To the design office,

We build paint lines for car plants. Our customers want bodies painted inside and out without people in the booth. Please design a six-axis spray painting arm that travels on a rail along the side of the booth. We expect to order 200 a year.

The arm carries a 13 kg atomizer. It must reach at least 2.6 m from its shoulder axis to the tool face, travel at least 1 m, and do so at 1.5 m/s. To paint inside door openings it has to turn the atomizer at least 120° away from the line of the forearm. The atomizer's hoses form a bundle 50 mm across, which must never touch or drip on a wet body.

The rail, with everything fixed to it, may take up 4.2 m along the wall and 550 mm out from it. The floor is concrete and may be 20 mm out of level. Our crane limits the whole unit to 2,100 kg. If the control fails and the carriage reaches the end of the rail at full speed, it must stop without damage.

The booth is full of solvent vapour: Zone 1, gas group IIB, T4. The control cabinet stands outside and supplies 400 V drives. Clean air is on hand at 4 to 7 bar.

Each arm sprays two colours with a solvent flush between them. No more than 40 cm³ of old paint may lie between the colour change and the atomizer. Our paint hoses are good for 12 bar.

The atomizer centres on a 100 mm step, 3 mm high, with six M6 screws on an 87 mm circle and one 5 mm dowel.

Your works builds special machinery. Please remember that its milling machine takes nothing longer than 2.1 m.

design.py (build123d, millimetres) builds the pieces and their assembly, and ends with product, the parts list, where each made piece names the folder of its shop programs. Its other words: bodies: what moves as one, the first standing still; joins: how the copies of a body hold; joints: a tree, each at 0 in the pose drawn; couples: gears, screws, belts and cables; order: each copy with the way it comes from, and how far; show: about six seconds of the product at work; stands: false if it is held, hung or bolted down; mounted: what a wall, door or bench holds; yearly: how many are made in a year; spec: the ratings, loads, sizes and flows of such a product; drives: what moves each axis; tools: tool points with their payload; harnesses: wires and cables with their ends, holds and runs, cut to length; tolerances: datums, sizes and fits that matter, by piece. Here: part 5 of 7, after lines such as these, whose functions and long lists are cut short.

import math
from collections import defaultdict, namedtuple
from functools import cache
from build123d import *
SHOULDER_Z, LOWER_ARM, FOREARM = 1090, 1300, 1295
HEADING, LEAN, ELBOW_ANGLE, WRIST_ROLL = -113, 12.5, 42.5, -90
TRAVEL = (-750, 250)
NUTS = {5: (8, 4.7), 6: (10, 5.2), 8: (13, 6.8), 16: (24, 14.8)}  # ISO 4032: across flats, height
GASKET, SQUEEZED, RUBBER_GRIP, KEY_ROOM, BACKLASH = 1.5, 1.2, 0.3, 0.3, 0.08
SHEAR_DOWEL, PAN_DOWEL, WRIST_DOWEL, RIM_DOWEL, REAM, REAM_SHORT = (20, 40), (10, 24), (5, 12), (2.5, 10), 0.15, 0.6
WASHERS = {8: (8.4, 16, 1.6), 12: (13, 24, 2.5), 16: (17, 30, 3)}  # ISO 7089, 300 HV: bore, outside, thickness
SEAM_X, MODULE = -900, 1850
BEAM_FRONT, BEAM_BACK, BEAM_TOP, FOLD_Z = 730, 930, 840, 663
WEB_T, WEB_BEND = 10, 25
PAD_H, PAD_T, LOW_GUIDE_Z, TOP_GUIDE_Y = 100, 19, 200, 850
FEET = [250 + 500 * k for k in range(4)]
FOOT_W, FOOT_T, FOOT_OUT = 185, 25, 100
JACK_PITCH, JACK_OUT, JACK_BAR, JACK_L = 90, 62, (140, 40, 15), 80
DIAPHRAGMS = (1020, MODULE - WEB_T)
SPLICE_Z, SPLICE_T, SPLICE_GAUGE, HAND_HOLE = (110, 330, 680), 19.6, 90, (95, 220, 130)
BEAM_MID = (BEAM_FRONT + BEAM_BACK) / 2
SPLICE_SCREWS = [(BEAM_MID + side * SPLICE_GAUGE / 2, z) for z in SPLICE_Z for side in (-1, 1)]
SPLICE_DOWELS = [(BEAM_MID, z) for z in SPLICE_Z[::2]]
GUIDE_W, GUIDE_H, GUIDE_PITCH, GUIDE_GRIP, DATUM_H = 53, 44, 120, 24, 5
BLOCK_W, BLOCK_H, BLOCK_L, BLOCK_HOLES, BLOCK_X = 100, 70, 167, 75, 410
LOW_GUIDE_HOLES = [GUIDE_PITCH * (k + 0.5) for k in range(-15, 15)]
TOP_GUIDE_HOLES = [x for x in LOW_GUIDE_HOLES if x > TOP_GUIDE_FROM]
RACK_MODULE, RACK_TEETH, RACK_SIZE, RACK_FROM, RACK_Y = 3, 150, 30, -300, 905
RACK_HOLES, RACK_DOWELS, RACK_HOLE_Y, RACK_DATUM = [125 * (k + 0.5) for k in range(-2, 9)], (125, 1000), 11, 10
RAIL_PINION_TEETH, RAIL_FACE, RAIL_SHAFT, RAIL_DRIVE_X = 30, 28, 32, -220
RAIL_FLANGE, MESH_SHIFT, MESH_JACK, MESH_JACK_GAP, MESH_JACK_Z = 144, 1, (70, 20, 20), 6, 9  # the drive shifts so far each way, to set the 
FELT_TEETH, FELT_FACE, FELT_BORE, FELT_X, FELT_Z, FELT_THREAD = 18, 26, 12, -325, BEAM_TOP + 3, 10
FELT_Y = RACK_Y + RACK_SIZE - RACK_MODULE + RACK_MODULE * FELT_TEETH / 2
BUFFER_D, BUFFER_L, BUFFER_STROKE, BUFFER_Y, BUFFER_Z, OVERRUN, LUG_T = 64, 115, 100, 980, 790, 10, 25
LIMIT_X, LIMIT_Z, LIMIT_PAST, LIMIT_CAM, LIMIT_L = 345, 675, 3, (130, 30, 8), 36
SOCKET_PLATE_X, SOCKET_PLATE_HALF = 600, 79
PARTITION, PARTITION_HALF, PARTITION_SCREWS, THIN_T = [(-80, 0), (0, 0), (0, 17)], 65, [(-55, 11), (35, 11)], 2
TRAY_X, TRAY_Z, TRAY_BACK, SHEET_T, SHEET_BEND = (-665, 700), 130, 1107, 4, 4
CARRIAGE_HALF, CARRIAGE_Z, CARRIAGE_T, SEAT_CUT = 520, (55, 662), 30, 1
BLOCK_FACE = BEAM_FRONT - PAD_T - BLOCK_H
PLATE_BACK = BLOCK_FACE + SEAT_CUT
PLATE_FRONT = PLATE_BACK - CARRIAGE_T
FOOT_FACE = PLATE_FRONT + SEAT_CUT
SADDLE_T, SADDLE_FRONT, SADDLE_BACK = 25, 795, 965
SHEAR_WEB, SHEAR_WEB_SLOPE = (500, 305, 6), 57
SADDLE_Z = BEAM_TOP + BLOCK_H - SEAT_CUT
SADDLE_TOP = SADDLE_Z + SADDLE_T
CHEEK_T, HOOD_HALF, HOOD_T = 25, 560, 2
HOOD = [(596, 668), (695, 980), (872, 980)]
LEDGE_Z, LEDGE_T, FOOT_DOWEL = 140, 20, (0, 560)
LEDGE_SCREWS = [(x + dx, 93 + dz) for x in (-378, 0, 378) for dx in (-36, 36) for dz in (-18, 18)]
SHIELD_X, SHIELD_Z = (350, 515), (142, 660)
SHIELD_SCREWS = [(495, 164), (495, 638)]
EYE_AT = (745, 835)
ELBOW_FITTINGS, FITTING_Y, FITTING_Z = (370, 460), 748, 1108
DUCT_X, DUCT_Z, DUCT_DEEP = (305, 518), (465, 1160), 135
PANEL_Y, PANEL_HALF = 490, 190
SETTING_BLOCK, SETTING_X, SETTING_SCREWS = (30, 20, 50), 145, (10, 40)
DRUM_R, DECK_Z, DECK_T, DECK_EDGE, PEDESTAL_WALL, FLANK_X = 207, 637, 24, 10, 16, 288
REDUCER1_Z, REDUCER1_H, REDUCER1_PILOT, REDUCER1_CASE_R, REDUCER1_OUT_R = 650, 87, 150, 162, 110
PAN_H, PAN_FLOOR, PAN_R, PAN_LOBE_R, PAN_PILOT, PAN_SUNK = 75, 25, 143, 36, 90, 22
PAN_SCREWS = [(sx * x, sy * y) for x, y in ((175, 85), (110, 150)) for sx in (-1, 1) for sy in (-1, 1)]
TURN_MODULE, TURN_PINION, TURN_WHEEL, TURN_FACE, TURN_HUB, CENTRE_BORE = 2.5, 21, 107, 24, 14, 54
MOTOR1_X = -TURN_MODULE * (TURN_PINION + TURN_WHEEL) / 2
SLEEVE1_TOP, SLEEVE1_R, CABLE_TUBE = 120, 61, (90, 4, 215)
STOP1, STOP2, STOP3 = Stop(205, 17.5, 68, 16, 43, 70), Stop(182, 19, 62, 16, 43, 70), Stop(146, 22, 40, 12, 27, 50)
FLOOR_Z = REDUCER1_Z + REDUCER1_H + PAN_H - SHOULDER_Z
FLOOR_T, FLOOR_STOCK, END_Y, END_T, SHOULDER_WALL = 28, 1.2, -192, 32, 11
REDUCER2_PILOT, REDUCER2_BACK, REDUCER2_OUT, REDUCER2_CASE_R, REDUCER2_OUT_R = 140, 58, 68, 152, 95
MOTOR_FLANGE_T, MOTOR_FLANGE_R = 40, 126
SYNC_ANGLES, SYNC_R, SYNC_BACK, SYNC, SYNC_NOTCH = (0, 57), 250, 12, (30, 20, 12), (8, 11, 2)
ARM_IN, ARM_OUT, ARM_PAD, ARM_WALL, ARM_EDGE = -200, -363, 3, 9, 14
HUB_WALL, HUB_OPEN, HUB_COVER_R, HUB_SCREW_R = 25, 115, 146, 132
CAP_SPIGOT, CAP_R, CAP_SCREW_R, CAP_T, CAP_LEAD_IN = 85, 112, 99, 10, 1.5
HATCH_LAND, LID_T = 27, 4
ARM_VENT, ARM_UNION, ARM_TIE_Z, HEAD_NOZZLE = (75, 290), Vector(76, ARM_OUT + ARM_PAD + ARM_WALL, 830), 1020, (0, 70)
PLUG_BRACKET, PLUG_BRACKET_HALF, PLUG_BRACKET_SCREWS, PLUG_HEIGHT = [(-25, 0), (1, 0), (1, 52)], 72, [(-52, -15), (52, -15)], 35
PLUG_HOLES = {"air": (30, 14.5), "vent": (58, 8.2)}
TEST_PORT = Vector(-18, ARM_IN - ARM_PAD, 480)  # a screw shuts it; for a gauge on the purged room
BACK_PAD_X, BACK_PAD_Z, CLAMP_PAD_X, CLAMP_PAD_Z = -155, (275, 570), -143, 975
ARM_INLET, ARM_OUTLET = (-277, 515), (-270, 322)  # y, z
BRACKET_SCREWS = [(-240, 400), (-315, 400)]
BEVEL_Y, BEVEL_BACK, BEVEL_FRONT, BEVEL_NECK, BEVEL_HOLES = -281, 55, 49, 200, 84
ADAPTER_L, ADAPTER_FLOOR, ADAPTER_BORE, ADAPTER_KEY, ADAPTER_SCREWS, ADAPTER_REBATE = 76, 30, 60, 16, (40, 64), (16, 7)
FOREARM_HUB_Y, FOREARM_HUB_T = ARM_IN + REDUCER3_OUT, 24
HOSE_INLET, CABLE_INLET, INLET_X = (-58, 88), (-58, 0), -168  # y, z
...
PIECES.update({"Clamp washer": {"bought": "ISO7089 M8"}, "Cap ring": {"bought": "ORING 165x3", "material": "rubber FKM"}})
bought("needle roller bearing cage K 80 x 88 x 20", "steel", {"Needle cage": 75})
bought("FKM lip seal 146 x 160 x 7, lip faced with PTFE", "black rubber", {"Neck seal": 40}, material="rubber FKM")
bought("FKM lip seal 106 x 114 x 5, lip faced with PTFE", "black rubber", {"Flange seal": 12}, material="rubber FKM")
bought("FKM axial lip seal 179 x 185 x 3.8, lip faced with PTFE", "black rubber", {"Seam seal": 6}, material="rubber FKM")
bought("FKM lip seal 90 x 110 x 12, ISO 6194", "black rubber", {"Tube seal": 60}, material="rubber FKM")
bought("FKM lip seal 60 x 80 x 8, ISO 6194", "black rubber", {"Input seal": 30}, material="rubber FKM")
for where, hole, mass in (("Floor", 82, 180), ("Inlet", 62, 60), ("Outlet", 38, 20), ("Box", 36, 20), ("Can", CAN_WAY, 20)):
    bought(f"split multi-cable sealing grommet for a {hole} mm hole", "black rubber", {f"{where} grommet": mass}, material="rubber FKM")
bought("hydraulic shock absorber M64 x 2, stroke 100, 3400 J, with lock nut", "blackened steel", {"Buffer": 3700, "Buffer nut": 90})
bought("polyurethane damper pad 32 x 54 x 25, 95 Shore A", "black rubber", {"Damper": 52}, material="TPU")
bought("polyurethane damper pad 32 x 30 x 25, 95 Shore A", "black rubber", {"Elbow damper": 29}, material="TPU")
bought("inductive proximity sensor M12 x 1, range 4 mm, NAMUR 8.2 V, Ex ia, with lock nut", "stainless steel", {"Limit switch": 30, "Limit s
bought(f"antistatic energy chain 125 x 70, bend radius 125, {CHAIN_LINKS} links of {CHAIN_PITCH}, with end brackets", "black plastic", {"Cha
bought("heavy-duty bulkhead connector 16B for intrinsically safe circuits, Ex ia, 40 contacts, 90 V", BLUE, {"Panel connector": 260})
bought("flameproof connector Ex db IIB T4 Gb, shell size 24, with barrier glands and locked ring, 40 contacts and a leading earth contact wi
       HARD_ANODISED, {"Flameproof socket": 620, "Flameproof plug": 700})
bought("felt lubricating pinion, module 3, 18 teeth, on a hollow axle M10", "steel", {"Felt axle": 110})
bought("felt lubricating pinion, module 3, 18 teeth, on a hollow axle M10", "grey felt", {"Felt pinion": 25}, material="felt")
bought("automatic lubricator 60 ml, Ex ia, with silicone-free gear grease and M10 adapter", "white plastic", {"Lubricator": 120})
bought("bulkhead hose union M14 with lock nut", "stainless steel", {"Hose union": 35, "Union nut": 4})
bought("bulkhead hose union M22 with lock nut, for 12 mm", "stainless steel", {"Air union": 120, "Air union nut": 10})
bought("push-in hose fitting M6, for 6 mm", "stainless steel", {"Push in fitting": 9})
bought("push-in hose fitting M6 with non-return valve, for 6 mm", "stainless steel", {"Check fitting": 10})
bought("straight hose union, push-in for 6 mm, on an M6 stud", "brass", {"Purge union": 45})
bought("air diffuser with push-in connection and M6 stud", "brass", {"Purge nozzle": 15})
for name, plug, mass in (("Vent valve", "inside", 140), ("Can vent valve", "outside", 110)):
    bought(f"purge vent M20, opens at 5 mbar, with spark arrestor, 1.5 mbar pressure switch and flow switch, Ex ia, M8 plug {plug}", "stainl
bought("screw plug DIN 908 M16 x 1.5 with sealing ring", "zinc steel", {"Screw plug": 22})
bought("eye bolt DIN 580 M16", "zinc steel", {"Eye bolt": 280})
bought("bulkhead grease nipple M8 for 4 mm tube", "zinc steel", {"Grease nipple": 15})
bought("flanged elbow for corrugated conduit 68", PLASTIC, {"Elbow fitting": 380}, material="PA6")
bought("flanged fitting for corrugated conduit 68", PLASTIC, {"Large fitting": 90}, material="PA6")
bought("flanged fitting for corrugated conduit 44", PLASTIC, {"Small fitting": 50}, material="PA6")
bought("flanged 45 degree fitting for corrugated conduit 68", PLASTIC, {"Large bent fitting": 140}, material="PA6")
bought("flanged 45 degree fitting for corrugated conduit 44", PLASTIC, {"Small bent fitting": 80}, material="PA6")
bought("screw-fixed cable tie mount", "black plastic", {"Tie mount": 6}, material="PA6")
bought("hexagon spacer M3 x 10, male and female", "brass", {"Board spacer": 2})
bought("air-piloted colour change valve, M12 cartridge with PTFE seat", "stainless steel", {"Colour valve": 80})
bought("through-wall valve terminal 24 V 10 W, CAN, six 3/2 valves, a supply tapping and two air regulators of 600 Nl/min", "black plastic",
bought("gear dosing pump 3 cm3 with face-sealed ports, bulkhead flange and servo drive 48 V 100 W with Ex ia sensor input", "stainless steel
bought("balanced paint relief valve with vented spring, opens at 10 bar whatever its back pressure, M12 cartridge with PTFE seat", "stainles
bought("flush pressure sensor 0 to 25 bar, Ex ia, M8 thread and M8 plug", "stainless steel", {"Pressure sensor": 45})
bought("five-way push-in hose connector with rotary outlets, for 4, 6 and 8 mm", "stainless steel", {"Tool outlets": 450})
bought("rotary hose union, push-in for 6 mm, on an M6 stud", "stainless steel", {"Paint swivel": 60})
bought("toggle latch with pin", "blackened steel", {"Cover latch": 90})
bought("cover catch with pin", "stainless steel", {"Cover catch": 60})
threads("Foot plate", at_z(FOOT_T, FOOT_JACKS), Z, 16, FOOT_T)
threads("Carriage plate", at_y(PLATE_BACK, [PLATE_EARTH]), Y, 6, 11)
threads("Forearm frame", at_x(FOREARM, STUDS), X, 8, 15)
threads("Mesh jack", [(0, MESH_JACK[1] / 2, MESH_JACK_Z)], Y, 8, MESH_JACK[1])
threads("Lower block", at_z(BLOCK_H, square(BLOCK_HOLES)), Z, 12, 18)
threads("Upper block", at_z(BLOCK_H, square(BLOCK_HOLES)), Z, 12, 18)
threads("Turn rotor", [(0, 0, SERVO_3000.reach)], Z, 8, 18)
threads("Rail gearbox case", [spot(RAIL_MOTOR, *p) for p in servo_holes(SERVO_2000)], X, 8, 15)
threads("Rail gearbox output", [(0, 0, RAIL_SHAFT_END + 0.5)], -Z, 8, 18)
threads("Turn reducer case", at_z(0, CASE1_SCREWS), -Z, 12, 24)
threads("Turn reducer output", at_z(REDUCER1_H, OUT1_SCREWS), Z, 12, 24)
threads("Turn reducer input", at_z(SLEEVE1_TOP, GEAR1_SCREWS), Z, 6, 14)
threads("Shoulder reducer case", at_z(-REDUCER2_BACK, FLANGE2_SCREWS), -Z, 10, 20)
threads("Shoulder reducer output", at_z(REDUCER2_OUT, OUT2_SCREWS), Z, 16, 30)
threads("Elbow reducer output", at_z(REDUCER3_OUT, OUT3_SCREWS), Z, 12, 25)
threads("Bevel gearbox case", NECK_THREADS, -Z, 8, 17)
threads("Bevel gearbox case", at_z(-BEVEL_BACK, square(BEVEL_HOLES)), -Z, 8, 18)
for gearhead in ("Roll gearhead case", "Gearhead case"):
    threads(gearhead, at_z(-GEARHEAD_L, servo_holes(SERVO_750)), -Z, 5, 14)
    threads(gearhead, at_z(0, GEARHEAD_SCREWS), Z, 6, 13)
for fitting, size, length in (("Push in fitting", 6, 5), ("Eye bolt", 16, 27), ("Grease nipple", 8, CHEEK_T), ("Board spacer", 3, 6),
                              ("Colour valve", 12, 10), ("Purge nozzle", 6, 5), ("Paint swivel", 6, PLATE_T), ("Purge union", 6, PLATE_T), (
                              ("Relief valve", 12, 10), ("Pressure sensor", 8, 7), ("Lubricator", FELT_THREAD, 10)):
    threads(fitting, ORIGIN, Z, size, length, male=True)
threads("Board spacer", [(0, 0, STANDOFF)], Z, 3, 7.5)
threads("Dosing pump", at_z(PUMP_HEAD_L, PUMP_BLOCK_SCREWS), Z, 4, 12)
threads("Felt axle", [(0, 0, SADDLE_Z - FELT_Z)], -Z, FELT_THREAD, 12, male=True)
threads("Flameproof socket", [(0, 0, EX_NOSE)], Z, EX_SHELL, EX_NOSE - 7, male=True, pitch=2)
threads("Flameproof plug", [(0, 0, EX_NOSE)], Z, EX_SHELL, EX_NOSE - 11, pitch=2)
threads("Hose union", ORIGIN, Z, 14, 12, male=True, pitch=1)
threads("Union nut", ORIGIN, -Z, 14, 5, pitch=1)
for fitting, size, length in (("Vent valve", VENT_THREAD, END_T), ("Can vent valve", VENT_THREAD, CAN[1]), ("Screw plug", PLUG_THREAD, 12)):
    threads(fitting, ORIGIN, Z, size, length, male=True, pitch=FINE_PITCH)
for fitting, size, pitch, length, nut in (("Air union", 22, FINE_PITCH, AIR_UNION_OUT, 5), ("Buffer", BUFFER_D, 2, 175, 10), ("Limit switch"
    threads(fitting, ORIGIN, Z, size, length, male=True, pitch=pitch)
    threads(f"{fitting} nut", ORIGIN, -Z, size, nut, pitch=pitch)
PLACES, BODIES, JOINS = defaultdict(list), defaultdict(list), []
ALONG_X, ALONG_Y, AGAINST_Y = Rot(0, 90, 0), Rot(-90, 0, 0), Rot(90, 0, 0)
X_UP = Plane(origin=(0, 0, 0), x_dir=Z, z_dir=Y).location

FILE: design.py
def on(body, piece, *places):
    """Places copies of a piece on a body, and gives their names."""
    names = [f"{piece}-{len(PLACES[piece]) + k + 1}" for k in range(len(places))]
    PLACES[piece] += places
    BODIES[body] += names
    return names


def put(copies, frame=WORLD, *moves):
    """A step; moves lead from the copies' place to the outside."""
    if len(moves) == 1:
        return {"put": copies, "from": toward(frame, Vector(moves[0]).normalized()), "travel": round(Vector(moves[0]).length)}
    return {"put": copies, "path": [toward(frame, move) for move in moves]} if moves else {"put": copies}


def group(name, steps, frame, *moves):
    return [{"group": name, "steps": steps}, put(["@" + name], frame, *moves)]


def join(how, copies, *others):
    JOINS.extend([copy, other, how] for copy in copies for other in others)
    return copies


def standard(body, kind, sold_as, size, frame, points, out, *moves):
    PIECES[f"{kind} {size}"] = {"bought": f"{sold_as} {size}"}
    return put(on(body, f"{kind} {size}", *(frame * at for at in standing(points, out))), frame, *moves)


def screws(body, frame, points, out, size, length, *then):
    """Class 12.9, set with a medium thread locker, which also seals the threads that break into a purged room."""
    return standard(body, "Cap screw", "ISO4762", f"M{size}x{length}", frame, points, out, out * (length + 3), *then)


def washered(body, frame, points, out, size, length):
    """Hardened washers spread the screws' preload over the aluminium."""
    return [standard(body, "Washer", "ISO7089", f"M{size}", frame, points, out, out * 20), screws(body, frame, [p + out * WASHERS[size][2] for p in points], out, size, length)]


def lock_nuts(body, frame, points, out, size, *moves):
    return standard(body, "Lock nut", "ISO7040", f"M{size}", frame, points, out, *moves)


def bonded_pins(body, between, frame, points, out, pin):
    """Set with retaining compound in the reamed holes of two pieces; the first one's face looks toward out."""
    size, length = pin
    name = f"Bonded pin {size}x{length}"
    bought(f"steel parallel pin {size} h11 x {length}", "steel", {name: round(0.006 * size ** 2 * length, 1)})
    pins = on(body, name, *(frame * at for at in standing([p - out * length / 2 for p in points], out)))
    return put(join("glue", pins, *between), frame, out * (length + 3))


def dowels(body, into, frame, points, out, dowel):
    """Pressed half way into a face that looks toward out."""
    step = standard(body, "Dowel", "ISO2338", "{}x{}".format(*dowel), frame, [p - out * dowel[1] / 2 for p in points], out, out * (dowel[1] + 3))
    join("press", step["put"], into)
    return step


def bearing(kind, at, inner, journal, outer):
    """The inner ring is pressed onto its journal. A cap clamps the outer one over a shim that is picked to suit and isn't drawn"""
    return join("press", on(inner, f"{kind} bearing inner", at), journal) + on(outer, f"{kind} bearing outer", at)


def vent(body, frame, point, out, *then, kind="Vent valve"):
    return put(on(body, kind, frame * standing([point], out)[0]), frame, out * 55, *then)


def plugs(body, frame, points, out):
    return put(on(body, "Screw plug", *(frame * at for at in standing(points, out))), frame, out * 50)


def motor(name, servo, at, fixed, turning, length):
    """Its shaft is gripped by the clamping hub of the gear unit's input."""
    hub = BODIES[turning][0]
    parts = on(fixed, f"{name} stator", at) + join("clamp", on(turning, f"{name} rotor", at), hub)
    return [put(parts, at, -Z * (servo.reach + 10)), screws(fixed, at, at_z(-servo.plate, servo_holes(servo)), -Z, servo.screw, length)]


STOP_PIECES = {STOP1: ("Stop block", "Damper"), STOP2: ("Shoulder stop block", "Damper"), STOP3: ("Elbow stop block", "Elbow damper")}


def stop_blocks(body, host, frame, stop, seats):
    """Two fixed blocks, or the moving one with its dampers."""
    (name, damper), steps = STOP_PIECES[stop], []
    for seat in seats:
        at = frame * seat.location
        block = on(body, name, at)
        steps += [dowels(body, host, at, [X * stop.radius], Z, SHEAR_DOWEL), put(block, at, Z * 80), screws(body, at, at_z(stop.grip, stop_screws(stop)), Z, stop.screw, stop.length)]
        if len(seats) == 1:
            pads = on(body, damper, *(at * Rot(0, 0, side * stop.half) * Pos(stop.radius, 0, stop.high) for side in (-1, 1)))
            steps.append(put(join("glue", pads, *block), at, Z * 80))
    return steps


def lid(body, gasket, cover, at, points, thickness, size, length, then=Z * 400):
    return [put(on(body, gasket, at), at, Z * 20, then), put(on(body, cover, at * Pos(0, 0, SQUEEZED)), at, Z * 20, then),
            screws(body, at, at_z(SQUEEZED + thickness, points), Z, size, length, then)]


def panel_parts(body, frame, y, panel):
    """Connectors and hose unions, set in from a panel's front."""
    *seats, large = (frame * Pos(x, y, z) * AGAINST_Y for x, z in (*panel.unions, panel.air))
    safe, *flameproof = (frame * Pos(x, y, z) * AGAINST_Y for x, z in (panel.safe, *panel.flameproof))
    return [put(on(body, "Panel connector", safe) + on(body, "Flameproof socket", *flameproof), frame, -Y * 120), screws(body, frame, at_y(y - 5, panel_screws(panel)), -Y, 4, 10),
            put(on(body, "Hose union", *seats), frame, -Y * 40), put(on(body, "Union nut", *(at * Pos(0, 0, -SHEET_T - 5) for at in seats)), frame, Y * 30),
            put(on(body, "Air union", large), frame, -Y * 40), put(on(body, "Air union nut", large * Pos(0, 0, -SHEET_T - 5)), frame, Y * 30)]


def partitions(body, frame, y, panel):
    roofs = [frame * Pos(*at_y(face, [panel.partition])) * Rot(0, 0, turn) for face, turn in ((y, 0), (y + SHEET_T, 180))]
    return [step for at in roofs for step in (put(on(body, "Partition", at), at, -Y * 150), screws(body, at, at_y(-THIN_T, PARTITION_SCREWS), -Y, 4, 6))]


def board(body, at):
    posts = square(*BOARD_HOLES)
    return [put(on(body, "Board spacer", *(at * Pos(x, y) for x, y in posts)), at, Z * 20), put(on(body, "Measuring board", at * Pos(0, 0, STANDOFF)), at, Z * 200),
            screws(body, at, at_z(STANDOFF + BOARD_T, posts), Z, 3, 6)]


def conduit_end(body, frame, x, centre, conduit, kind="fitting", turn=0):
    at, large = frame * Pos(x, *centre) * Rot(0, -90, 0) * Rot(0, 0, turn), conduit == BIG_CONDUIT
    aside = X if turn else Y
    return [put(on(body, f"{'Large' if large else 'Small'} {kind}", at), at, Z * 60),
            *(screws(body, at, at_z(6, [p for p in fitting_holes(conduit) if Vector(p).dot(aside) * side > 0]), Z, 5, 16, aside * side * 30) for side in (-1, 1))]


def clamp(body, half, sizes, at):
    """Both halves go round the conduits, and onto their bracket."""
    return [put(on(body, half, at * Rot(180, 0, 0)), at, Z * 60), put(on(body, half, at), at, Z * 60),
            put(on(body, "Clamp washer", *(at * Pos(p) for p in at_z(CLAMP_GRIP, clamp_screws(*sizes)))), at, Z * 30),
            screws(body, at, at_z(CLAMP_GRIP + WASHERS[8][2], clamp_screws(*sizes)), Z, 8, 80)]


def sealed(body, name, host, at, *moves):
    """A split grommet is closed round the laid cables, and pressed into its hole."""
    return put(join("press", on(body, name, at), host), at, *moves)


def tie_mounts(body, *places, then=()):
    return [step for at in places for step in (put(on(body, "Tie mount", at), at, Z * 30, Y * 30), screws(body, at, [(0, 0, TIE_GRIP)], Z, 4, 8, *then))]


def beam_module(side):
    """One weldment, MAG fillets all round; side is 1 for the right and -1 for the left one."""
    seam, turn, left = Pos(SEAM_X, 0, 0), Rot(0, 0, 90 - 90 * side), side < 0
    sole = on("beam", "Sole", Pos(SEAM_X, BEAM_MID, FOOT_T) * turn)
    splice = on("beam", "Tapped splice plate" if left else "Splice plate", Pos(SEAM_X - SPLICE_T * left, 0, 0))
    walls = join("weld", splice + on("beam", "Diaphragm", *(Pos(SEAM_X + side * x - WEB_T * left, 0, 0) for x in DIAPHRAGMS)), *sole)
    rear = join("weld", on("beam", "Rear web", Pos(SEAM_X, BEAM_BACK - WEB_T / 2, 0) * turn), *sole, *walls)
    bar = join("weld", on("beam", "Left top bar" if left else "Top bar", Pos(SEAM_X, 0, BEAM_TOP)), *rear)
    front = join("weld", on("beam", "Left front web" if left else "Front web", seam), *sole, *bar)
    pad = join("weld", on("beam", "Guide pad", Pos(SEAM_X, BEAM_FRONT, LOW_GUIDE_Z) * AGAINST_Y * turn), *front)
    feet = join("weld", on("beam", "Foot plate", *(Pos(SEAM_X + side * x, BEAM_MID, 0) for x in FEET)), *rear, *front)
    steps = [put(sole), put(walls, WORLD, Z * 50), put(rear, WORLD, Y * 50), put(bar, WORLD, Z * 50), put(front, WORLD, -Y * 100), put(feet, WORLD, -Z * 50)]
    for web, y, way in ((front, BEAM_FRONT, -1), (rear, BEAM_BACK, 1)):
        gussets = [name for foot, x in zip(feet, FEET) for dx in (-1, 1)
                   for name in join("weld", on("beam", "Foot gusset", Pos(SEAM_X + side * x + dx * (FOOT_W / 2 - 6), y, FOOT_T) * Rot(0, 0, 90 - 90 * way)), foot, *web)]
        steps.append(put(gussets, WORLD, Y * way * 120))
    lug = join("weld", on("beam", "Buffer lug", Pos(buffer_place(side).position + X * side * LUG_T / 2) * Rot(0, -90, 0)), *rear)
    steps += [put(pad, WORLD, -Y * 50), put(lug, WORLD, Y * 50)]
    if left:
        return steps + [dowels("beam", *splice, WORLD, at_x(SEAM_X, SPLICE_DOWELS), X, SHEAR_DOWEL)]
    cams = on("beam", "Limit cam", *(Pos(LIMIT_X + end + way * (LIMIT_PAST + LIMIT_CAM[0] / 2), BEAM_BACK, LIMIT_Z) * ALONG_Y for end, way in zip(TRAVEL, (-1, 1))))
    return steps + [put(join("weld", on("beam", "Chain tray", WORLD) + cams, *rear), WORLD, Y * 200)]


def buffer_place(side):
    return Pos(TRAVEL[side > 0] + side * (CARRIAGE_HALF + CHEEK_T + OVERRUN + BUFFER_L), BUFFER_Y, BUFFER_Z) * Rot(0, -90 * side, 0)


SOCKET_PLATE = Pos(SOCKET_PLATE_X, TRAY_MID, TRAY_Z + SHEET_T) * Rot(0, 0, 90)

def beam():
    steps = beam_module(1) + group("left module", beam_module(-1), WORLD, -X * 100)
    steps.append(standard("beam", "Cap screw", "ISO4762", "M16x40", WORLD, at_x(SEAM_X + SPLICE_T, SPLICE_SCREWS), X, X * (MODULE + 50)))
    feet = [SEAM_X + side * x for side in (1, -1) for x in FEET]
    steps.append(put(on("beam", "Levelling bar", *(Pos(x, BEAM_FRONT - JACK_OUT, FOOT_T) for x in feet)), WORLD, -Y * 80))
    for side in (-1, 1):
        jacks = [(x + dx, BEAM_MID + y) for x in feet for dx, y in FOOT_JACKS if y * side > 0]
        steps += [standard("beam", "Nut", "ISO4032", "M16", WORLD, at_z(FOOT_T + JACK_BAR[2] * (side < 0), jacks), Z, Y * side * 100),
                  standard("beam", "Levelling bolt", "ISO4017", f"M16x{JACK_L}", WORLD, at_z(JACK_L, jacks), Z, Z * (FOOT_T + NUTS[16][1] + 0.1 + JACK_BAR[2] * (side < 0)), Y * side * 200)]
    low, top = Pos(0, BEAM_FRONT - PAD_T, LOW_GUIDE_Z) * AGAINST_Y, Pos(0, TOP_GUIDE_Y, BEAM_TOP)
    for name, at, places in (("Lower", low, LOW_GUIDE_HOLES), ("Upper", top, TOP_GUIDE_HOLES)):
        steps += [put(on("beam", f"{name} guide", at * Pos(SEAM_X, 0)), at, Z * 100), screws("beam", at, at_z(GUIDE_GRIP, [(SEAM_X + x, 0) for x in places]), Z, 14, 40),
                  put(on("carriage", f"{name} block", at * Pos(-BLOCK_X, 0), at * Pos(BLOCK_X, 0)), WORLD, X * 1500)]
    rack = Pos(SEAM_X, RACK_Y, BEAM_TOP)
    steps += [dowels("beam", "Top bar-1", rack, at_z(0, [(x, RACK_HOLE_Y) for x in RACK_DOWELS]), Z, PAN_DOWEL), put(on("beam", "Rack", rack), WORLD, Z * 80),
              screws("beam", rack, at_z(RACK_SIZE - 9, [(x, RACK_HOLE_Y) for x in RACK_HOLES]), Z, 8, 35)]
    for at in map(buffer_place, (1, -1)):
        steps += [put(on("beam", "Buffer", at), at, Z * 190), put(on("beam", "Buffer nut", at * Pos(0, 0, -LUG_T - 10)), at, -Z * 160)]
    return steps + [put(on("beam", "Socket plate", SOCKET_PLATE), WORLD, X * 200), screws("beam", WORLD, at_z(TRAY_Z + 2 * SHEET_T, SOCKET_PLATE_SCREWS), Z, 6, 16),
                    lock_nuts("beam", WORLD, at_z(TRAY_Z, SOCKET_PLATE_SCREWS), -Z, 6, -Z * 30),
                    standard("beam", "Earth stud", "ISO4762", "M6x20", WORLD, at_z(TRAY_Z, [EARTH_POINT]), -Z, -Z * 50),
                    put(on("beam", "Toothed washer", Pos(*EARTH_POINT, TRAY_Z + SHEET_T)), WORLD, Z * 30),
                    standard("beam", "Nut", "ISO4032", "M6", WORLD, at_z(TRAY_Z + SHEET_T + TOOTHED_T, [EARTH_POINT]), Z, Z * 30),
                    lock_nuts("beam", WORLD, at_z(LUG_Z + RING_LUG_T, [EARTH_POINT]), Z, 6, Z * 30),
                    *panel_parts("beam", SOCKET_PLATE, 0, ON_SOCKET_PLATE)]


RAIL_GEARBOX = Pos(*RAIL_DRIVE, SADDLE_TOP)
CAN_FRAME = RAIL_GEARBOX * RAIL_MOTOR * Rot(180, 0, 0)
FOOT_CLAMP = Pos(OUTRIGGER_CLAMP) * Rot(0, -90, 0)
MANIFOLD_FRAME = Pos(MANIFOLD_AT[0], PANEL_Y, MANIFOLD_AT[1]) * AGAINST_Y


def in_rack(x, teeth):
    """Turns a pinion at x so that a tooth stands in a gap of the rack."""
    from_gap = (x - SEAM_X - RACK_FROM) / (math.pi * RACK_MODULE) - 0.5
    return Rot(0, 0, -90 - from_gap % 1 * 360 / teeth)


def carriage():
    plate, saddle = on("carriage", "Carriage plate", WORLD), on("carriage", "Saddle", Pos(0, 0, SADDLE_Z))
    strut = join("weld", on("carriage", "Buffer strut", WORLD), *saddle)
    web_foot = Pos(0, SADDLE_FRONT - polar(SHEAR_WEB[1], SHEAR_WEB_SLOPE)[0], CARRIAGE_Z[1])
    web = join("weld", on("carriage", "Shear web", web_foot * Rot(SHEAR_WEB_SLOPE, 0, 0)), *plate, *saddle)
    cheeks = [put(join("weld", on("carriage", "Cheek", Pos(side * (CARRIAGE_HALF + CHEEK_T / 2), 0, 0)), *plate, *saddle, *strut), WORLD, X * side * 50) for side in (1, -1)]
    steps = group("carriage", [put(plate), cheeks[0], put(saddle, WORLD, -X * 50), put(strut, WORLD, Y * 150), cheeks[1], put(web, WORLD, Vector(0, -50, 50)),
                               *tie_mounts("carriage", *(Pos(x, PLATE_BACK, z) * ALONG_Y * Rot(0, 0, turn) for x, z, turn in PLATE_TIES)),
                               standard("carriage", "Earth stud", "ISO4026", "M6x25", WORLD, at_y(PLATE_BACK + 16, [PLATE_EARTH]), Y, Y * 30),
                               put(on("carriage", "Toothed washer", *standing(at_y(PLATE_BACK, [PLATE_EARTH]), Y)), WORLD, Y * 30),
                               standard("carriage", "Nut", "ISO4032", "M6", WORLD, at_y(PLATE_BACK + TOOTHED_T, [PLATE_EARTH]), Y, Y * 30),
                               lock_nuts("carriage", WORLD, at_y(PLATE_LUG_Y + RING_LUG_T, [PLATE_EARTH]), Y, 6, Y * 30),
                               dowels("carriage", *plate, WORLD, at_y(FOOT_FACE, [FOOT_DOWEL]), -Y, PAN_DOWEL)], WORLD, -Y * 3, Z * 900)
    steps += [screws("carriage", WORLD, at_z(SADDLE_TOP, TOP_BLOCK_SCREWS), Z, 12, 40), screws("carriage", WORLD, at_y(BLOCK_FACE - 15, LOW_BLOCK_SCREWS), -Y, 12, 30),
              put(on("carriage", "Ledge", Pos(0, PLATE_FRONT, 0)), WORLD, -Y * 50), screws("carriage", WORLD, at_y(PLATE_FRONT - 9, LEDGE_SCREWS), -Y, 10, 35),
              put(on("carriage", "Front shield", *(Pos(0, PLATE_FRONT, sum(SHIELD_Z) / 2) * Rot(0, turn, 0) for turn in (0, 180))), WORLD, -Y * 50),
              screws("carriage", WORLD, at_y(PLATE_FRONT - HOOD_T, [(side * x, z) for x, z in SHIELD_SCREWS for side in (-1, 1)]), -Y, 8, 12)]
    for side in (1, -1):
        x = side * (CARRIAGE_HALF + CHEEK_T)
        steps.append(put(on("carriage", "Eye bolt", Pos(x, *EYE_AT) * Rot(0, 90 * side, 0)) + on("carriage", "Grease nipple", *standing(at_x(x, GREASE_POINTS), X * side)), WORLD, X * side * 40))
    # the rail drive
    output = RAIL_GEARBOX * in_rack(RAIL_DRIVE_X, RAIL_PINION_TEETH)
    drive = [put(on("carriage", "Rail gearbox case", RAIL_GEARBOX) + on("rail pinion", "Rail gearbox output", output) + on("rail rotor", "Rail gearbox input", RAIL_GEARBOX * RAIL_MOTOR)),
             *motor("Servo", SERVO_2000, RAIL_GEARBOX * RAIL_MOTOR, "carriage", "rail rotor", 25),
             put(on("rail pinion", "Rail pinion", output * Pos(0, 0, RAIL_SHAFT_END)), WORLD, -Z * 50),
             put(on("rail pinion", "Shaft end washer", output * Pos(0, 0, RAIL_SHAFT_END - 4)), WORLD, -Z * 30), screws("rail pinion", output, [(0, 0, RAIL_SHAFT_END - 4)], -Z, 8, 20),
             put(on("carriage", "Motor can", CAN_FRAME), CAN_FRAME, Z * 220),
             *(screws("carriage", CAN_FRAME, at_z(-22, [p for p in CAN_SCREWS if p[1] * side > 0]), -Z, 5, 30, Y * side * 100) for side in (-1, 1))]
    steps += [*group("rail drive", drive, WORLD, Z * 200), screws("carriage", RAIL_GEARBOX, at_z(14, square(RAIL_GEARBOX_HOLES)), Z, 10, 35)]
    jack, felt = Pos(*MESH_JACK_AT, SADDLE_TOP), Pos(FELT_X, FELT_Y, FELT_Z)
    steps += [put(on("carriage", "Mesh jack", jack), WORLD, Y * 60), screws("carriage", jack, at_z(MESH_JACK[2], [(x, 0) for x in MESH_JACK_SCREWS]), Z, 8, 35),
              standard("carriage", "Set screw", "ISO4026", "M8x40", RAIL_GEARBOX, [(0, RAIL_FLANGE / 2 + 40, MESH_JACK_Z)], Y, Y * 60),
              standard("carriage", "Nut", "ISO4032", "M8", jack, [(0, MESH_JACK[1] / 2, MESH_JACK_Z)], Y, Y * 40),
              put(on("carriage", "Felt axle", felt) + on("felt pinion", "Felt pinion", felt * in_rack(FELT_X, FELT_TEETH)), WORLD, Vector(0, 0, -13), Y * 150),
              put(on("carriage", "Lubricator", Pos(FELT_X, FELT_Y, SADDLE_TOP)), WORLD, Z * 100)]
    # the chain's links roll from one run into the other; it is drawn as two stiff runs
    chain = on("beam", "Chain lower run", Pos(0, CHAIN_Y, CHAIN_Z)) + on("carriage", "Chain upper run", Pos(0, CHAIN_Y, CHAIN_Z))
    sensor = Pos(LIMIT_X, SADDLE_BACK + SHEET_T, LIMIT_Z) * ALONG_Y
    duct = [put(on("carriage", "Cable duct", X_UP)), put(on("carriage", "Limit switch", sensor), WORLD, Y * 30),
            put(on("carriage", "Limit switch nut", sensor * Pos(0, 0, -SHEET_T - 4)), WORLD, -Y * 40),
            *tie_mounts("carriage", *(Plane((x + side * SHEET_T, y, z), Y, X * side).location for x, (z, y), side in zip(DUCT_X, DUCT_TIES, (1, -1))), then=[Z * 6, X * 200])]
    elbows = [Pos(x, SADDLE_BACK, FITTING_Z) * AGAINST_Y for x in ELBOW_FITTINGS]
    steps += [put(chain, WORLD, Z * 45, Y * 200), screws("beam", WORLD, at_z(TRAY_Z + SHEET_T + 5, CHAIN_FOOT_SCREWS), Z, 6, 20, Z * 60, Y * 200), lock_nuts("beam", WORLD, at_z(TRAY_Z, CHAIN_FOOT_SCREWS), -Z, 6, -Z * 30),
              *group("duct", duct, WORLD, Z * 70, Y * 200), screws("carriage", WORLD, at_y(SADDLE_BACK + SHEET_T, DUCT_SCREWS), Y, 8, 16),
              lock_nuts("carriage", WORLD, at_y(SADDLE_BACK, CHAIN_HEAD_SCREWS), -Y, 6, Z * 30, X * 260, Y * 200), screws("carriage", WORLD, at_y(SADDLE_BACK + SHEET_T + 5, CHAIN_HEAD_SCREWS), Y, 6, 20),
              put(on("carriage", "Hood", WORLD), WORLD, Z * 350), screws("carriage", WORLD, at_z(HOOD[2][1] + HOOD_T, HOOD_SCREWS), Z, 6, 12),
              put(on("carriage", "Elbow fitting", *elbows), WORLD, Z * 200),
              *(screws("carriage", at, at_z(6, [p for p in fitting_holes(BIG_CONDUIT) if p[1] * side > 0]), Z, 5, 20, Y * side * 15, X * 300) for at in elbows for side in (-1, 1)),
              *(lock_nuts("carriage", at, at_z(-SHEET_T, fitting_holes(BIG_CONDUIT)), -Z, 5, -Z * 150) for at in elbows), vent("carriage", CAN_FRAME, CAN_VENT, -Y, kind="Can vent valve")]
    (length, _, high), can_end, block = MANIFOLD, CAN_FRAME * Pos(0, 0, CAN[2]), Pos(SETTING_X, FOOT_FACE, LEDGE_Z)
    under = [MANIFOLD_FRAME * Pos(x, 0) * Rot(180, 0, 0) for x in MANIFOLD_IN]
    panel = [put(on("carriage", "Connector panel", WORLD)), *panel_parts("carriage", WORLD, PANEL_Y, ON_PANEL), *partitions("carriage", WORLD, PANEL_Y, ON_PANEL),
             put(on("carriage", "Purge manifold", MANIFOLD_FRAME), WORLD, -Y * 50), screws("carriage", MANIFOLD_FRAME, at_z(high, MANIFOLD_SCREWS), Z, 4, 30),
             *(standard("carriage", "Set screw", "ISO4026", "M8x8", MANIFOLD_FRAME, [(side * length / 2, 0, high / 2)], X * side, X * side * 15) for side in (-1, 1)),
             put(on("carriage", "Push in fitting", *(MANIFOLD_FRAME * Pos(x, 0, high) for x in MANIFOLD_OUT)), WORLD, -Y * 30),
             put(on("carriage", "Push in fitting", *under), WORLD, Y * 30)]
    return steps + [*group("connector panel", panel, WORLD, -Y * 100), screws("carriage", WORLD, at_y(FOOT_FACE - SHEET_T, PANEL_SCREWS), -Y, 8, 12),
                    # the rail's cables are laid here; the motor's plugs go through the lid and are mated before it is shut
                    put(on("carriage", "Can lid", can_end), can_end, Z * 50, X * 250), screws("carriage", can_end, at_z(CAN_LID_T, CAN_SCREWS), Z, 5, 16),
                    *(sealed("carriage", "Can grommet", "Can lid-1", can_end * Pos(*p, -3), Z * 40) for p in sockets(SERVO_2000)),
                    put(on("carriage", "Push in fitting", can_end * Pos(*CAN_AIR, CAN_LID_T)), WORLD, X * 30, Y * 150),
                    *partitions("beam", SOCKET_PLATE, 0, ON_SOCKET_PLATE),
                    put(on("carriage", "Setting block", block), WORLD, -Y * 50), screws("carriage", block, at_y(-SETTING_BLOCK[1], [(0, z) for z in SETTING_SCREWS]), -Y, 8, 30),
                    put(on("carriage", "Clamp outrigger", X_UP), WORLD, -Y * 200), screws("carriage", WORLD, at_y(FOOT_FACE - STRAP_T, OUTRIGGER_SCREWS), -Y, 8, 20)]


REDUCER1 = Pos(0, 0, REDUCER1_Z) * Rot(0, 0, HEADING)
MOTOR1 = TURNED * Pos(MOTOR1_X, 0, FLOOR_Z + FLOOR_T) * Rot(180, 0, 0) * Rot(0, 0, 90)
REDUCER2 = TURNED * Pos(0, END_Y, 0) * AGAINST_Y
MOTOR2 = REDUCER2 * Pos(0, 0, -REDUCER2_BACK - MOTOR_FLANGE_T)
SHOULDER_CLAMP = TURNED * Pos(0, 0, FLOOR_Z - PAN_H) * HANGER_ROOT * HANGER_SEAT.location * Pos(0, 0, CLAMP_H)


def shoulder():
    """The faces between pan, housing, reducers and motors are joined with flange sealant."""
    pan, pinion = REDUCER1 * Pos(0, 0, REDUCER1_H), MOTOR1 * Pos(0, 0, SERVO_3000.reach + 0.5) * Rot(180, 0, 0)
    gear = REDUCER1 * Rot(0, 0, 90 * TURN_PINION / TURN_WHEEL)
    steps = [put(on("carriage", "Turn reducer case", Pos(0, 0, REDUCER1_Z)) + on("shoulder", "Turn reducer output", REDUCER1) + on("centre gear", "Turn reducer input", gear)),
             put(on("shoulder", "Gear pan", pan), pan, Z * 60), *washered("shoulder", pan, at_z(PAN_FLOOR, OUT1_SCREWS), Z, 12, 50),
             put(on("centre gear", "Centre gear", gear * Pos(0, 0, SLEEVE1_TOP)), pan, Z * 60), screws("centre gear", gear, at_z(SLEEVE1_TOP + 25, GEAR1_SCREWS), Z, 6, 35),
             standard("shoulder", "Set screw", "ISO4026", "M8x8", pan, PAN_PLUGS, -Y, -Y * 15), dowels("shoulder", "Gear pan-1", pan, at_z(PAN_H, PAN_DOWELS), Z, PAN_DOWEL)]
    housing = on("shoulder", "Shoulder housing", TURNED)
    steps += group("shoulder housing", [put(housing), put(join("press", on("shoulder", "Tube seal", TURNED * Pos(0, 0, FLOOR_Z)), *housing), TURNED, -Z * 30)], TURNED, Z * 50)
    steps += [*washered("shoulder", pan, at_z(PAN_SUNK, PAN_SCREWS), -Z, 12, 80), *stop_blocks("shoulder", "Gear pan-1", pan, STOP1, [PAN_STOP]),
              put(on("shoulder", "Clamp hanger", pan * HANGER_ROOT), TURNED, Y * 100), screws("shoulder", pan * HANGER_ROOT, at_y(STRAP_T, HANGER_SCREWS), Y, 8, 20, -Z * 150)]
    first = [put(on("shoulder", "Turn stator", MOTOR1) + on("turn rotor", "Turn rotor", MOTOR1)), put(on("turn rotor", "Turn pinion", pinion), MOTOR1, Z * 60),
             put(on("turn rotor", "Shaft end washer", pinion * Pos(0, 0, -4)), MOTOR1, Z * 20), screws("turn rotor", pinion, [(0, 0, -4)], -Z, 8, 20)]
    steps += [*group("motor 1", first, TURNED, Z * 80, Vector(-MOTOR1_X, 0, 60), Y * 400),
              standard("shoulder", "Cap screw", "ISO4762", "M8x30", MOTOR1, at_z(-SERVO_3000.plate, servo_holes(SERVO_3000)), -Z, -Z * 540), plugs("shoulder", TURNED, ROOF_PLUGS, Z)]
    flange = on("shoulder", "Motor flange", MOTOR2)
    seal = join("press", on("shoulder", "Input seal", MOTOR2 * Pos(0, 0, MOTOR_FLANGE_T - 7)), *flange)
    second = [put(flange), put(seal, MOTOR2, Z * 30),
              put(on("shoulder", "Shoulder reducer case", REDUCER2) + on("lower arm", "Shoulder reducer output", ARM * Pos(0, END_Y, 0) * AGAINST_Y)
                  + on("shoulder rotor", "Shoulder reducer input", MOTOR2), MOTOR2, Z * 60),
              screws("shoulder", MOTOR2, at_z(11, FLANGE2_SCREWS), -Z, 10, 45), *motor("Shoulder", SERVO_4500, MOTOR2, "shoulder", "shoulder rotor", 40)]
    steps += [*group("drive 2", second, REDUCER2, Z * 420), screws("shoulder", REDUCER2, at_z(40, CASE2_SCREWS), Z, 12, 70), vent("shoulder", TURNED, SHOULDER_VENT, -Y),
              *stop_blocks("shoulder", *housing, TURNED, STOP2, STOPS2)]
    shelf = MOTOR2 * Rot(180, 0, 0)
    steps += [*group("shoulder board", [put(on("shoulder", "Board shelf", shelf)), *board("shoulder", shelf * Pos(*SHELF_BOARD, SHEET_T) * Rot(0, 0, 90)),
                                        put(on("shoulder", "Purge nozzle", shelf * Pos(*SHELF_NOZZLE, SHEET_T)), shelf, Z * 30),
                                        *tie_mounts("shoulder", shelf * Pos(*SHELF_TIE, SHEET_T) * Rot(0, 0, 90))], TURNED, Vector(-5, 100, 0), Y * 350),
              screws("shoulder", shelf, at_z(SHEET_T, SHELF_SCREWS), Z, 6, 16)]
    for seat in SYNC_SEATS:
        at = TURNED * seat.location
        steps += [put(on("shoulder", "Sync mark", at), at, Z * 30), screws("shoulder", at, [(0, 0, SYNC[2])], Z, 5, 20)]
    return steps


REDUCER3 = ARM * Pos(0, ARM_IN, LOWER_ARM) * ALONG_Y
BEVEL_BOX = ARM * Pos(0, BEVEL_Y, LOWER_ARM) * ALONG_Y
MOTOR3 = BEVEL_BOX * ELBOW_MOTOR
STAY_FRAME = ARM * Plane.YZ.location
BRACKET_CLAMP_AT = STAY_FRAME * Pos(*BRACKET_END, BACK_PAD_X - BRACKET_T - CLAMP_H) * Rot(0, 0, 90) * Rot(180, 0, 0)
ARM_CLAMP_AT = STAY_FRAME * STAY_SEAT.location * Pos(0, 0, CLAMP_H)


def lower_arm():
    cap, body = ARM * Pos(0, ARM_OUT, LOWER_ARM) * AGAINST_Y, "lower arm"
    bracket = ARM * PLUG_SEAT_AT.location
    air = bracket * Pos(PLUG_HOLES["air"][0], THIN_T / 2, PLUG_HEIGHT) * ALONG_Y
    return [put(on(body, "Lower arm", ARM)), *stop_blocks(body, "Lower arm-1", ARM, STOP2, [HUB_STOP]), *stop_blocks(body, "Lower arm-1", ARM, STOP3, STOPS3),
            *group("elbow cap", [put(on(body, "Elbow cap", cap)), put(on(body, "Cap ring", cap * Pos(0, 0, sum(CAP_GROOVE[2:]) / 2)), cap, -Z * 30),
                                 put(on(body, "Purge nozzle", cap * Pos(*HEAD_NOZZLE, -CAP_DEEP) * Rot(180, 0, 90)), cap, -Z * 30)], cap, Z * 80),
            screws(body, cap, at_z(CAP_T, CAP_SCREWS), Z, 8, 25),
            *tie_mounts(body, ARM * Pos(ARM_TIE) * ALONG_Y), put(on(body, "Purge union", ARM * Pos(ARM_UNION) * ALONG_Y * Rot(0, 0, -90)), ARM, Y * 250),
            put(on(body, "Bevel gearbox case", BEVEL_BOX) + on("elbow input", "Bevel gearbox output", BEVEL_BOX) + on("elbow rotor", "Bevel gearbox input", MOTOR3), ARM, -Z * 320, Y * 200),
            put(on(body, "Elbow reducer case", REDUCER3) + on("forearm", "Elbow reducer output", FORE * Pos(0, ARM_IN, 0) * ALONG_Y) 
                + join("clamp", on("elbow input", "Elbow reducer input", REDUCER3), "Bevel gearbox output-1"), ARM, Y * 120),
            screws(body, REDUCER3, at_z(28, CASE3_SCREWS), Z, 10, 45),
            screws(body, cap, at_z(0, square(BEVEL_HOLES)), Z, 8, 40),  # once the reducer has centred the gearbox
            *group("motor 3", [put(on(body, "Motor adapter", MOTOR3)), *motor("Servo", SERVO_2000, MOTOR3, body, "elbow rotor", 30)], ARM, -Z * 116, Y * 200),
            screws(body, MOTOR3, at_y(9 - SERVO_2000.flange / 2, [(0, z) for z in ADAPTER_SCREWS]), -Y, 8, 25, -Y * 40), plugs(body, ARM, ARM_PLUGS, -Y),
            standard(body, "Set screw", "ISO4026", "M12x12", ARM, [HEAD_PLUG], -X, -X * 30),
            screws(body, ARM, [TEST_PORT], Y, 8, 12),
            standard(body, "Set screw", "ISO4026", "M6x6", ARM, [ARM_FIXTURE_HOLE - Y * ARM_WALL], -Y, -Y * 15),
            put(on(body, "Elbow guard", REDUCER3), ARM, Y * 80), screws(body, REDUCER3, at_z(6, GUARD_SCREWS), Z, 6, 16), vent(body, ARM, *at_y(ARM_OUT, [ARM_VENT]), -Y),
            *group("plug bracket", [put(on(body, "Plug bracket", bracket)), put(on(body, "Hose union", air), air, Z * 40),
                                    put(on(body, "Union nut", air * Pos(0, 0, -THIN_T - 5)), air, -Z * 30)], bracket, Z * 150),
            screws(body, bracket, at_z(THIN_T, PLUG_BRACKET_SCREWS), Z, 5, 10),
            put(on(body, "Hose bracket", STAY_FRAME * Pos(0, 0, BACK_PAD_X)), ARM, -X * 100), screws(body, ARM, at_x(BACK_PAD_X - BRACKET_T, BRACKET_SCREWS), -X, 8, 25),
            put(on(body, "Clamp stay", STAY_FRAME), ARM, -X * 100), screws(body, ARM, at_x(CLAMP_PAD_X - STRAP_T, CLAMP_SCREWS), -X, 8, 20)]


WRIST_LINES = {4: "roll", 5: "bend", 6: "tool"}
BOX_BOARD_AT = FORE * Pos(BOX_BOARD[0], BOX_Y[0] + BOX_FLOOR - 2, BOX_BOARD[1]) * ALONG_Y * Rot(0, 0, 90)
VALVES, OUTLETS, SWIVEL = (FORE * Pos(x, PLATE_Y + PLATE_T, z) * ALONG_Y for x, z in (VALVE_BLOCK_AT, OUTLETS_AT, SWIVEL_AT))
PUMP, PILOTS = FORE * Pos(BOX_X[1], PUMP_Y, 0) * ALONG_X, FORE * Pos(PILOT_AT[0], BOX_Y[1] + SQUEEZED + LID_T, PILOT_AT[1]) * ALONG_Y


def wrist_motors():
    box = on("forearm", "Motor box", FORE)
    steps = [put(box)]
    for axis, line in WRIST_LINES.items():
        at, kind = FORE * WRIST_DRIVES[axis], "Roll gearhead" if axis == 4 else "Gearhead"
        back = at * Pos(0, 0, -GEARHEAD_L)
        unit = [put(on("forearm", f"{kind} case", at) + on(f"{line} shaft", f"{kind} output", at) + on(f"{line} rotor", f"{kind} input", back)),
                *motor("Wrist", SERVO_750, back, "forearm", f"{line} rotor", 20)]
        steps += [*group(f"motor {axis}", unit, FORE, -X * 50, Z * -WRIST_DRIVES[axis].position.Z * 0.1 - X, Y * 250), screws("forearm", at, at_z(BULKHEAD, GEARHEAD_SCREWS), Z, 6, 25, Z * 30, toward(WRIST_DRIVES[axis].inverse(), Y * 250))]
    nozzle = FORE * Pos(BOX_NOZZLE[0], BOX_Y[0] + BOX_FLOOR - 2, BOX_NOZZLE[1]) * ALONG_Y
    return [*steps, *board("forearm", BOX_BOARD_AT), put(on("forearm", "Purge nozzle", nozzle), FORE, Y * 250)]


def drive_shafts():
    steps = []
    for axis, line in WRIST_LINES.items():
        body, at = f"{line} shaft", FORE * ALONG_X * Pos(*polar(PINION_R, PINIONS[axis][0]))
        output = BODIES[body][0]
        shaft = on(body, "Drive shaft", at * Pos(0, 0, SHAFT_X[0]))
        rear = join("clamp", on(body, "Motor coupling", at * Pos(0, 0, SHAFT_X[0] - COUPLING_GAP - COUPLING_HUB)), *shaft, output)
        front = join("clamp", on(body, "Wrist coupling", at * Pos(0, 0, SHAFT_X[1] - COUPLING_HUB)), *shaft, f"{line.title()} pinion-1")
        steps += group(f"shaft {axis}", [put(shaft), put(rear, FORE, -X * 30), put(front, FORE, X * 30)], FORE, X * 22, Y * 250)
    return steps

def paint_equipment():
    w, length, high = VALVE_BLOCK
    inlets = [VALVES * Pos(-w / 2, y, high / 2) * Rot(0, -90, 0) for y in VALVE_PORTS]
    return [put(on("forearm", "Process plate", FORE)), put(on("forearm", "Paint swivel", SWIVEL), FORE, Y * 30),
            put(on("forearm", "Valve block", VALVES), FORE, Y * 50), screws("forearm", VALVES, at_z(high, VALVE_BLOCK_SCREWS), Z, 5, 35),
            put(on("forearm", "Colour valve", *(VALVES * Pos(w / 2, y, high / 2) * ALONG_X for y in VALVE_PORTS)), VALVES, X * 40),
            put(on("forearm", "Check fitting", *inlets[:2]) + on("forearm", "Push in fitting", *inlets[2:]), VALVES, -X * 20),
            put(on("forearm", "Push in fitting", VALVES * Pos(0, length / 2, high / 2) * ALONG_Y), VALVES, Y * 20),
            standard("forearm", "Set screw", "ISO4026", "M6x6", VALVES, [(0, -length / 2, high / 2)], -Y, -Y * 15),
            put(on("forearm", "Tool outlets", OUTLETS), FORE, Y * 50), screws("forearm", OUTLETS, at_z(5, OUTLET_SCREWS), Z, 5, 12)]


def pump_block():
    (x0, x1, _, _, high), at, y = PUMP_BLOCK, PUMP * Pos(0, 0, PUMP_HEAD_L), PUMP_PORTS[0][1]
    steps = [put(on("forearm", "Pump block", at)), put(on("forearm", "Relief valve", at * Pos(x1, y, high / 2) * ALONG_X), at, X * 60),
             put(on("forearm", "Pressure sensor", at * Pos(x0, y, high / 2) * Rot(0, -90, 0)), at, -X * 30),
             put(on("forearm", "Push in fitting", *(at * Pos(*p, high) for p in PUMP_PORTS)), at, Z * 20)]
    return [*group("pump block", steps, at, Z * 20, Y * 150), screws("forearm", at, at_z(high, PUMP_BLOCK_SCREWS), Z, 4, 40, Y * 150)]


def knuckle(at, body, idler, wedge_ring_name, housing):
    """The bearings and gears of one slanted joint, built onto the wedge."""
    gear = on(idler, "Idler gear", at)
    steps = group(idler, [put(gear), put(bearing("Gear", at * Pos(0, 0, SEAM), idler, *gear, "wedge"), at, -Z * 40),
                          put(on(idler, "Gear snap ring", at * Pos(0, 0, IDLER_GROOVE[2])), at, -Z * 30)], at, -Z * 80)
    link = on(body, "Link gear", at)
    steps += [*group(f"{body} link", [put(link), bonded_pins(body, [*link, housing], at, at_z(SEAM - 1, OUTER_DOWELS), -Z, WRIST_DOWEL)], at, -Z * 60),
              bonded_pins("wedge", ["Wedge housing-1", f"{wedge_ring_name}-1"], at, at_z(SEAM, INNER_DOWELS), -Z, WRIST_DOWEL)]
    carrier = on("wedge", wedge_ring_name, at)
    rings = bearing("Main", at * Pos(0, 0, SEAM - MAIN_BEARING[2]), "wedge", *carrier, body)
    join("glue", rings[1:], housing)  # retaining compound takes up the milled seat's play
    steps += group(wedge_ring_name.lower(), [put(carrier), put(rings, at, Z * 20)], at, -Z * 60)
    return steps + [screws("wedge", at, at_z(3, INNER_SCREWS), -Z, 4, 20)]


def wrist():
    steps = [put(on("wedge", "Wedge housing", INNER)), *(put(on("wedge", "Wedge liner", at), at, -Z * 120) for at in (KNUCKLE_A, KNUCKLE_B)),
             *knuckle(KNUCKLE_A, "inner wrist", "inner idler", "Wedge gear", "Inner housing-1"),
             *knuckle(KNUCKLE_B, "outer wrist", "outer idler", "Wedge ring", "Outer housing-1")]
    join("glue", ["Wedge liner-1", "Wedge liner-2"], "Wedge housing-1")
    join("glue", ["Wedge liner-1"], "Wedge liner-2")
    for body, housing, frame, at in (("inner wrist", "Inner housing", INNER, KNUCKLE_A), ("outer wrist", "Outer housing", OUTER, KNUCKLE_B)):
        ball = on(body, housing, frame)
        steps += [put(on(body, "Knuckle liner", frame), at, -Z * 60), *group(housing.lower(), [put(ball), put(join("press", on(body, "Seam seal", at), *ball), at, Z * 20)], at, -Z * 80),
                  screws(body, at, at_z(OUTER_HEADS, OUTER_SCREWS), -Z, 4, 50)]
    steps.append(standard("wedge", "Set screw", "ISO4026", "M6x6", INNER, [GREASE_PLUG + Y * 0.5], -Y, -Y * 15))
    # the flange's end
    gear, cap = on("flange", "Flange gear", OUTER), on("outer wrist", "Nose cap", OUTER)
    steps += group("flange", [put(gear), put(join("press", on("flange", "Short liner", OUTER), *gear), OUTER, -Z * 50),
                              put(bearing("Gear", OUTER * Pos(0, 0, NOSE_Z), "flange", *gear, "outer wrist"), OUTER, -Z * 20),
                              put(on("flange", "Tool flange", OUTER), OUTER, -Z * 20), screws("flange", OUTER, at_z(5 - FLANGE_OUT, FLANGE_SCREWS), -Z, 4, 20)], OUTER, -Z * 70)
    steps += [put(cap, OUTER, -Z * 30), screws("outer wrist", OUTER, at_z(NOSE_Z - 8.5, NOSE_SCREWS), -Z, 3, 16), put(join("press", on("outer wrist", "Flange seal", OUTER), *cap), OUTER, -Z * 20)]
    # the neck's end
    cap, bend, tool = on("forearm", "Seal cap", NOSE), on("bend tube", "Bend tube", ROLLED), on("tool tube", "Tool tube", ROLLED)
    steps += group("seal cap", [put(cap), put(join("press", on("forearm", "Neck seal", NOSE), *cap), NOSE, Z * 20)], NOSE, -Z * 50)
    steps += [put(bearing("Main", NOSE * Pos(0, 0, NECK_Z), "inner wrist", "Inner housing-1", "forearm"), NOSE, -Z * 30), put(on("forearm", "Bearing ring", NOSE), NOSE, -Z * 40)]
    steps += group("bend tube", [put(bend), put(bearing("Gear", NOSE * Pos(0, 0, NECK_Z), "bend tube", *bend, "inner wrist"), NOSE, Z * 70),
                                 put(on("bend tube", "Gear snap ring", NOSE * Pos(0, 0, TUBE_GROOVE[2])), NOSE, Z * 70)], NOSE, -Z * 100)
    steps.append(bonded_pins("inner wrist", ["Inner housing-1", "Ring carrier-1"], ROLLED, at_z(NECK_Z, CARRIER_DOWELS), -Z, WRIST_DOWEL))
    steps += group("ring gear", [put(on("inner wrist", "Ring carrier", ROLLED)), put(on("inner wrist", "Ring gear", ROLLED), NOSE, -Z * 20),
                                 bonded_pins("inner wrist", ["Ring gear-1", "Ring carrier-1"], ROLLED, at_z(CARRIER_Z, RIM_DOWELS), Z, RIM_DOWEL),
                                 screws("inner wrist", ROLLED, at_z(CARRIER_Z + 5, RIM_SCREWS), Z, 3, 10)], NOSE, -Z * 60)
    steps.append(screws("inner wrist", ROLLED, at_z(CARRIER_Z + 5, CARRIER_SCREWS), -Z, 4, 16))
    steps += group("tool tube", [put(tool), put(join("press", on("tool tube", "Long liner", ROLLED), *tool), NOSE, -Z * 130), put(on("tool tube", "Needle cage", ROLLED), NOSE, Z * 70)], NOSE, -Z * 120)
    collar = [put(on("forearm", "Wrist collar", NOSE)), put(bearing("Tube", NOSE * Pos(0, 0, COLLAR_WALL - 8), "tool tube", *tool, "forearm"), NOSE, Z * 60)]
    join("glue", ["Tube bearing outer-1"], "Wrist collar-1")  # this one has no cap, but retaining compound; the teeth push it against its shoulder
    for (axis, line), sleeve_at in zip(WRIST_LINES.items(), SLEEVES):
        angle, body = PINIONS[axis][0], f"{line} shaft"
        at = NOSE * Rot(0, 0, angle) * Pos(PINION_R, 0) * Rot(0, 0, 180 / PINION_TEETH)
        sleeve, pinion = on("forearm", "Eccentric sleeve", NOSE * sleeve_at), on(body, f"{line.title()} pinion", at)
        cups = (("Sealed needle cup", CUP_SUNK - SLEEVE_BACK, -1), ("Needle cup", COLLAR_WALL - PINION_BEARING[2] - 0.5, 1))
        unit = [put(sleeve), *(put(join("press", on("forearm", cup, at * Pos(0, 0, z)), *sleeve), NOSE, Z * way * 20) for cup, z, way in cups),
                put(on("forearm", "Thrust washer", at * Pos(0, 0, COLLAR_WALL)), NOSE, Z * 20), put(pinion, NOSE, Z * 125),
                put(on("forearm", "Thrust washer", at * Pos(0, 0, -SLEEVE_BACK - THRUST_WASHER[2])), NOSE, -Z * 80),
                put(on(body, "Support ring", at * Pos(0, 0, SUPPORT_Z)), NOSE, -Z * 80), put(on(body, "Pinion snap ring", at * Pos(0, 0, PINION_GROOVE[2])), NOSE, -Z * 80)]
        out = Vector(*polar(1, angle))
        collar += [*group(f"pinion {axis}", unit, NOSE, Z * 145),
                   standard("forearm", "Set screw", "ISO4026", "M5x16", NOSE, [out * (PINION_R + SLEEVE_R + 16) + Z * COLLAR_WALL / 2], out, out * 25)]
    return steps + [*group("collar", collar, NOSE, -Z * 80), screws("forearm", NOSE, at_z(5, RING_SCREWS), -Z, 4, 100)]


ROLLED = NOSE * Rot(0, 0, WRIST_ROLL)


def arm():
    """Built on a stand, from the pedestal out."""
    pedestal = on("carriage", "Pedestal", WORLD)
    steps = [put(pedestal), put(join("press", on("carriage", "Cable tube", Pos(0, 0, DECK_Z - DECK_T)), *pedestal), WORLD, Z * 60),
             *stop_blocks("carriage", *pedestal, WORLD, STOP1, STOPS1),
             *group("shoulder", shoulder(), WORLD, Z * 250), screws("carriage", WORLD, at_z(REDUCER1_Z - 35, CASE1_SCREWS), -Z, 12, 55),
             *group("lower arm", lower_arm(), ARM, -Y * 150), *washered("lower arm", ARM, at_y(HUB_Y - HUB_WALL, OUT2_SCREWS), -Y, 16, 55)]
    frame = [put(on("forearm", "Forearm frame", FORE)), *stop_blocks("forearm", "Forearm frame-1", FORE, STOP3, [FOREARM_STOP]),
             *tie_mounts("forearm", *(FORE * Pos(p) * ALONG_Y * Rot(0, 0, 90) for p in at_y(RIB_TIE_Y, RIB_TIES))),
             standard("forearm", "Stud", "ROD", "M8x30", NOSE, at_z(POCKET_Z + 7.5, STUDS), Z, Z * 30)]
    steps += [*group("forearm frame", frame, FORE, Y * 100), *washered("forearm", FORE, at_y(FOREARM_HUB_Y + FOREARM_HUB_T, OUT3_SCREWS), Y, 12, 50)]
    motors = wrist_motors()
    steps += [put(motors[0]["put"], FORE, Y * 250), screws("forearm", FORE, at_y(BOX_Y[0] + BOX_FLOOR - 2, BOX_SCREWS), Y, 6, 16), *motors[1:], *drive_shafts(),
              put(on("forearm", "Dosing pump", PUMP), FORE, X * (PUMP_MOTOR_L + 10), Y * 150), screws("forearm", PUMP, at_z(PUMP_FLANGE_T, PUMP_SCREWS), Z, 5, 20, Z * 60, Y * 150),
              vent("forearm", FORE, BOX_VENT, X, Y * 250, kind="Can vent valve"), *group("wrist", wrist(), FORE, X * 95)]
    steps += [standard("forearm", "Nut", "ISO4032", "M8", NOSE, [(x, y, POCKET_Z)], Z, Z * 8.5, Vector(x, y) * 0.4) for x, y in STUDS]
    return steps + [*group("paint equipment", paint_equipment(), FORE, Y * 100), screws("forearm", FORE, at_y(PLATE_Y + PLATE_T, PLATE_POSTS), Y, 6, 16), *pump_block(),
                    put(on("forearm", "Hose guide", FORE), FORE, -X * 10, Vector(-10, 28, 0), -X * 15, Y * 200), screws("forearm", FORE, at_y(PLATE_Y + PLATE_T + HOSE_GUIDE_FOOT, HOSE_GUIDE_SCREWS), Y, 5, 10)]


def cable_entries():
    """The arm's two cable harnesses come with their conduits and fittings on them, and their plugs go through the open holes; then these are shut."""
    return [put(on("carriage", "Flameproof plug", *PLACES["Flameproof socket"][2:]), WORLD, -Y * 60),
            put(on("beam", "Flameproof plug", *PLACES["Flameproof socket"][:2]), WORLD, X * 60),  # for the cabinet's cables
            sealed("carriage", "Floor grommet", "Cable tube-1", Pos(0, 0, DECK_Z - DECK_T), -Z * 40),
            *(sealed("lower arm", name, "Lower arm-1", ARM * Pos(BACK_PAD_X, *centre) * ALONG_X, -Z * 40) for name, centre in (("Inlet grommet", ARM_INLET), ("Outlet grommet", ARM_OUTLET))),
            sealed("forearm", "Box grommet", "Motor box-1", FORE * Pos(BOX_X[0] - 1, *BOX_GLAND) * ALONG_X, -Z * 30, Y * 150),
            *conduit_end("lower arm", ARM, BACK_PAD_X, ARM_INLET, BIG_CONDUIT), *conduit_end("lower arm", ARM, BACK_PAD_X, ARM_OUTLET, SMALL_CONDUIT),
            *conduit_end("forearm", FORE, INLET_X, CABLE_INLET, SMALL_CONDUIT, "bent fitting", 90), *conduit_end("forearm", FORE, INLET_X, HOSE_INLET, BIG_CONDUIT, "bent fitting", 90)]
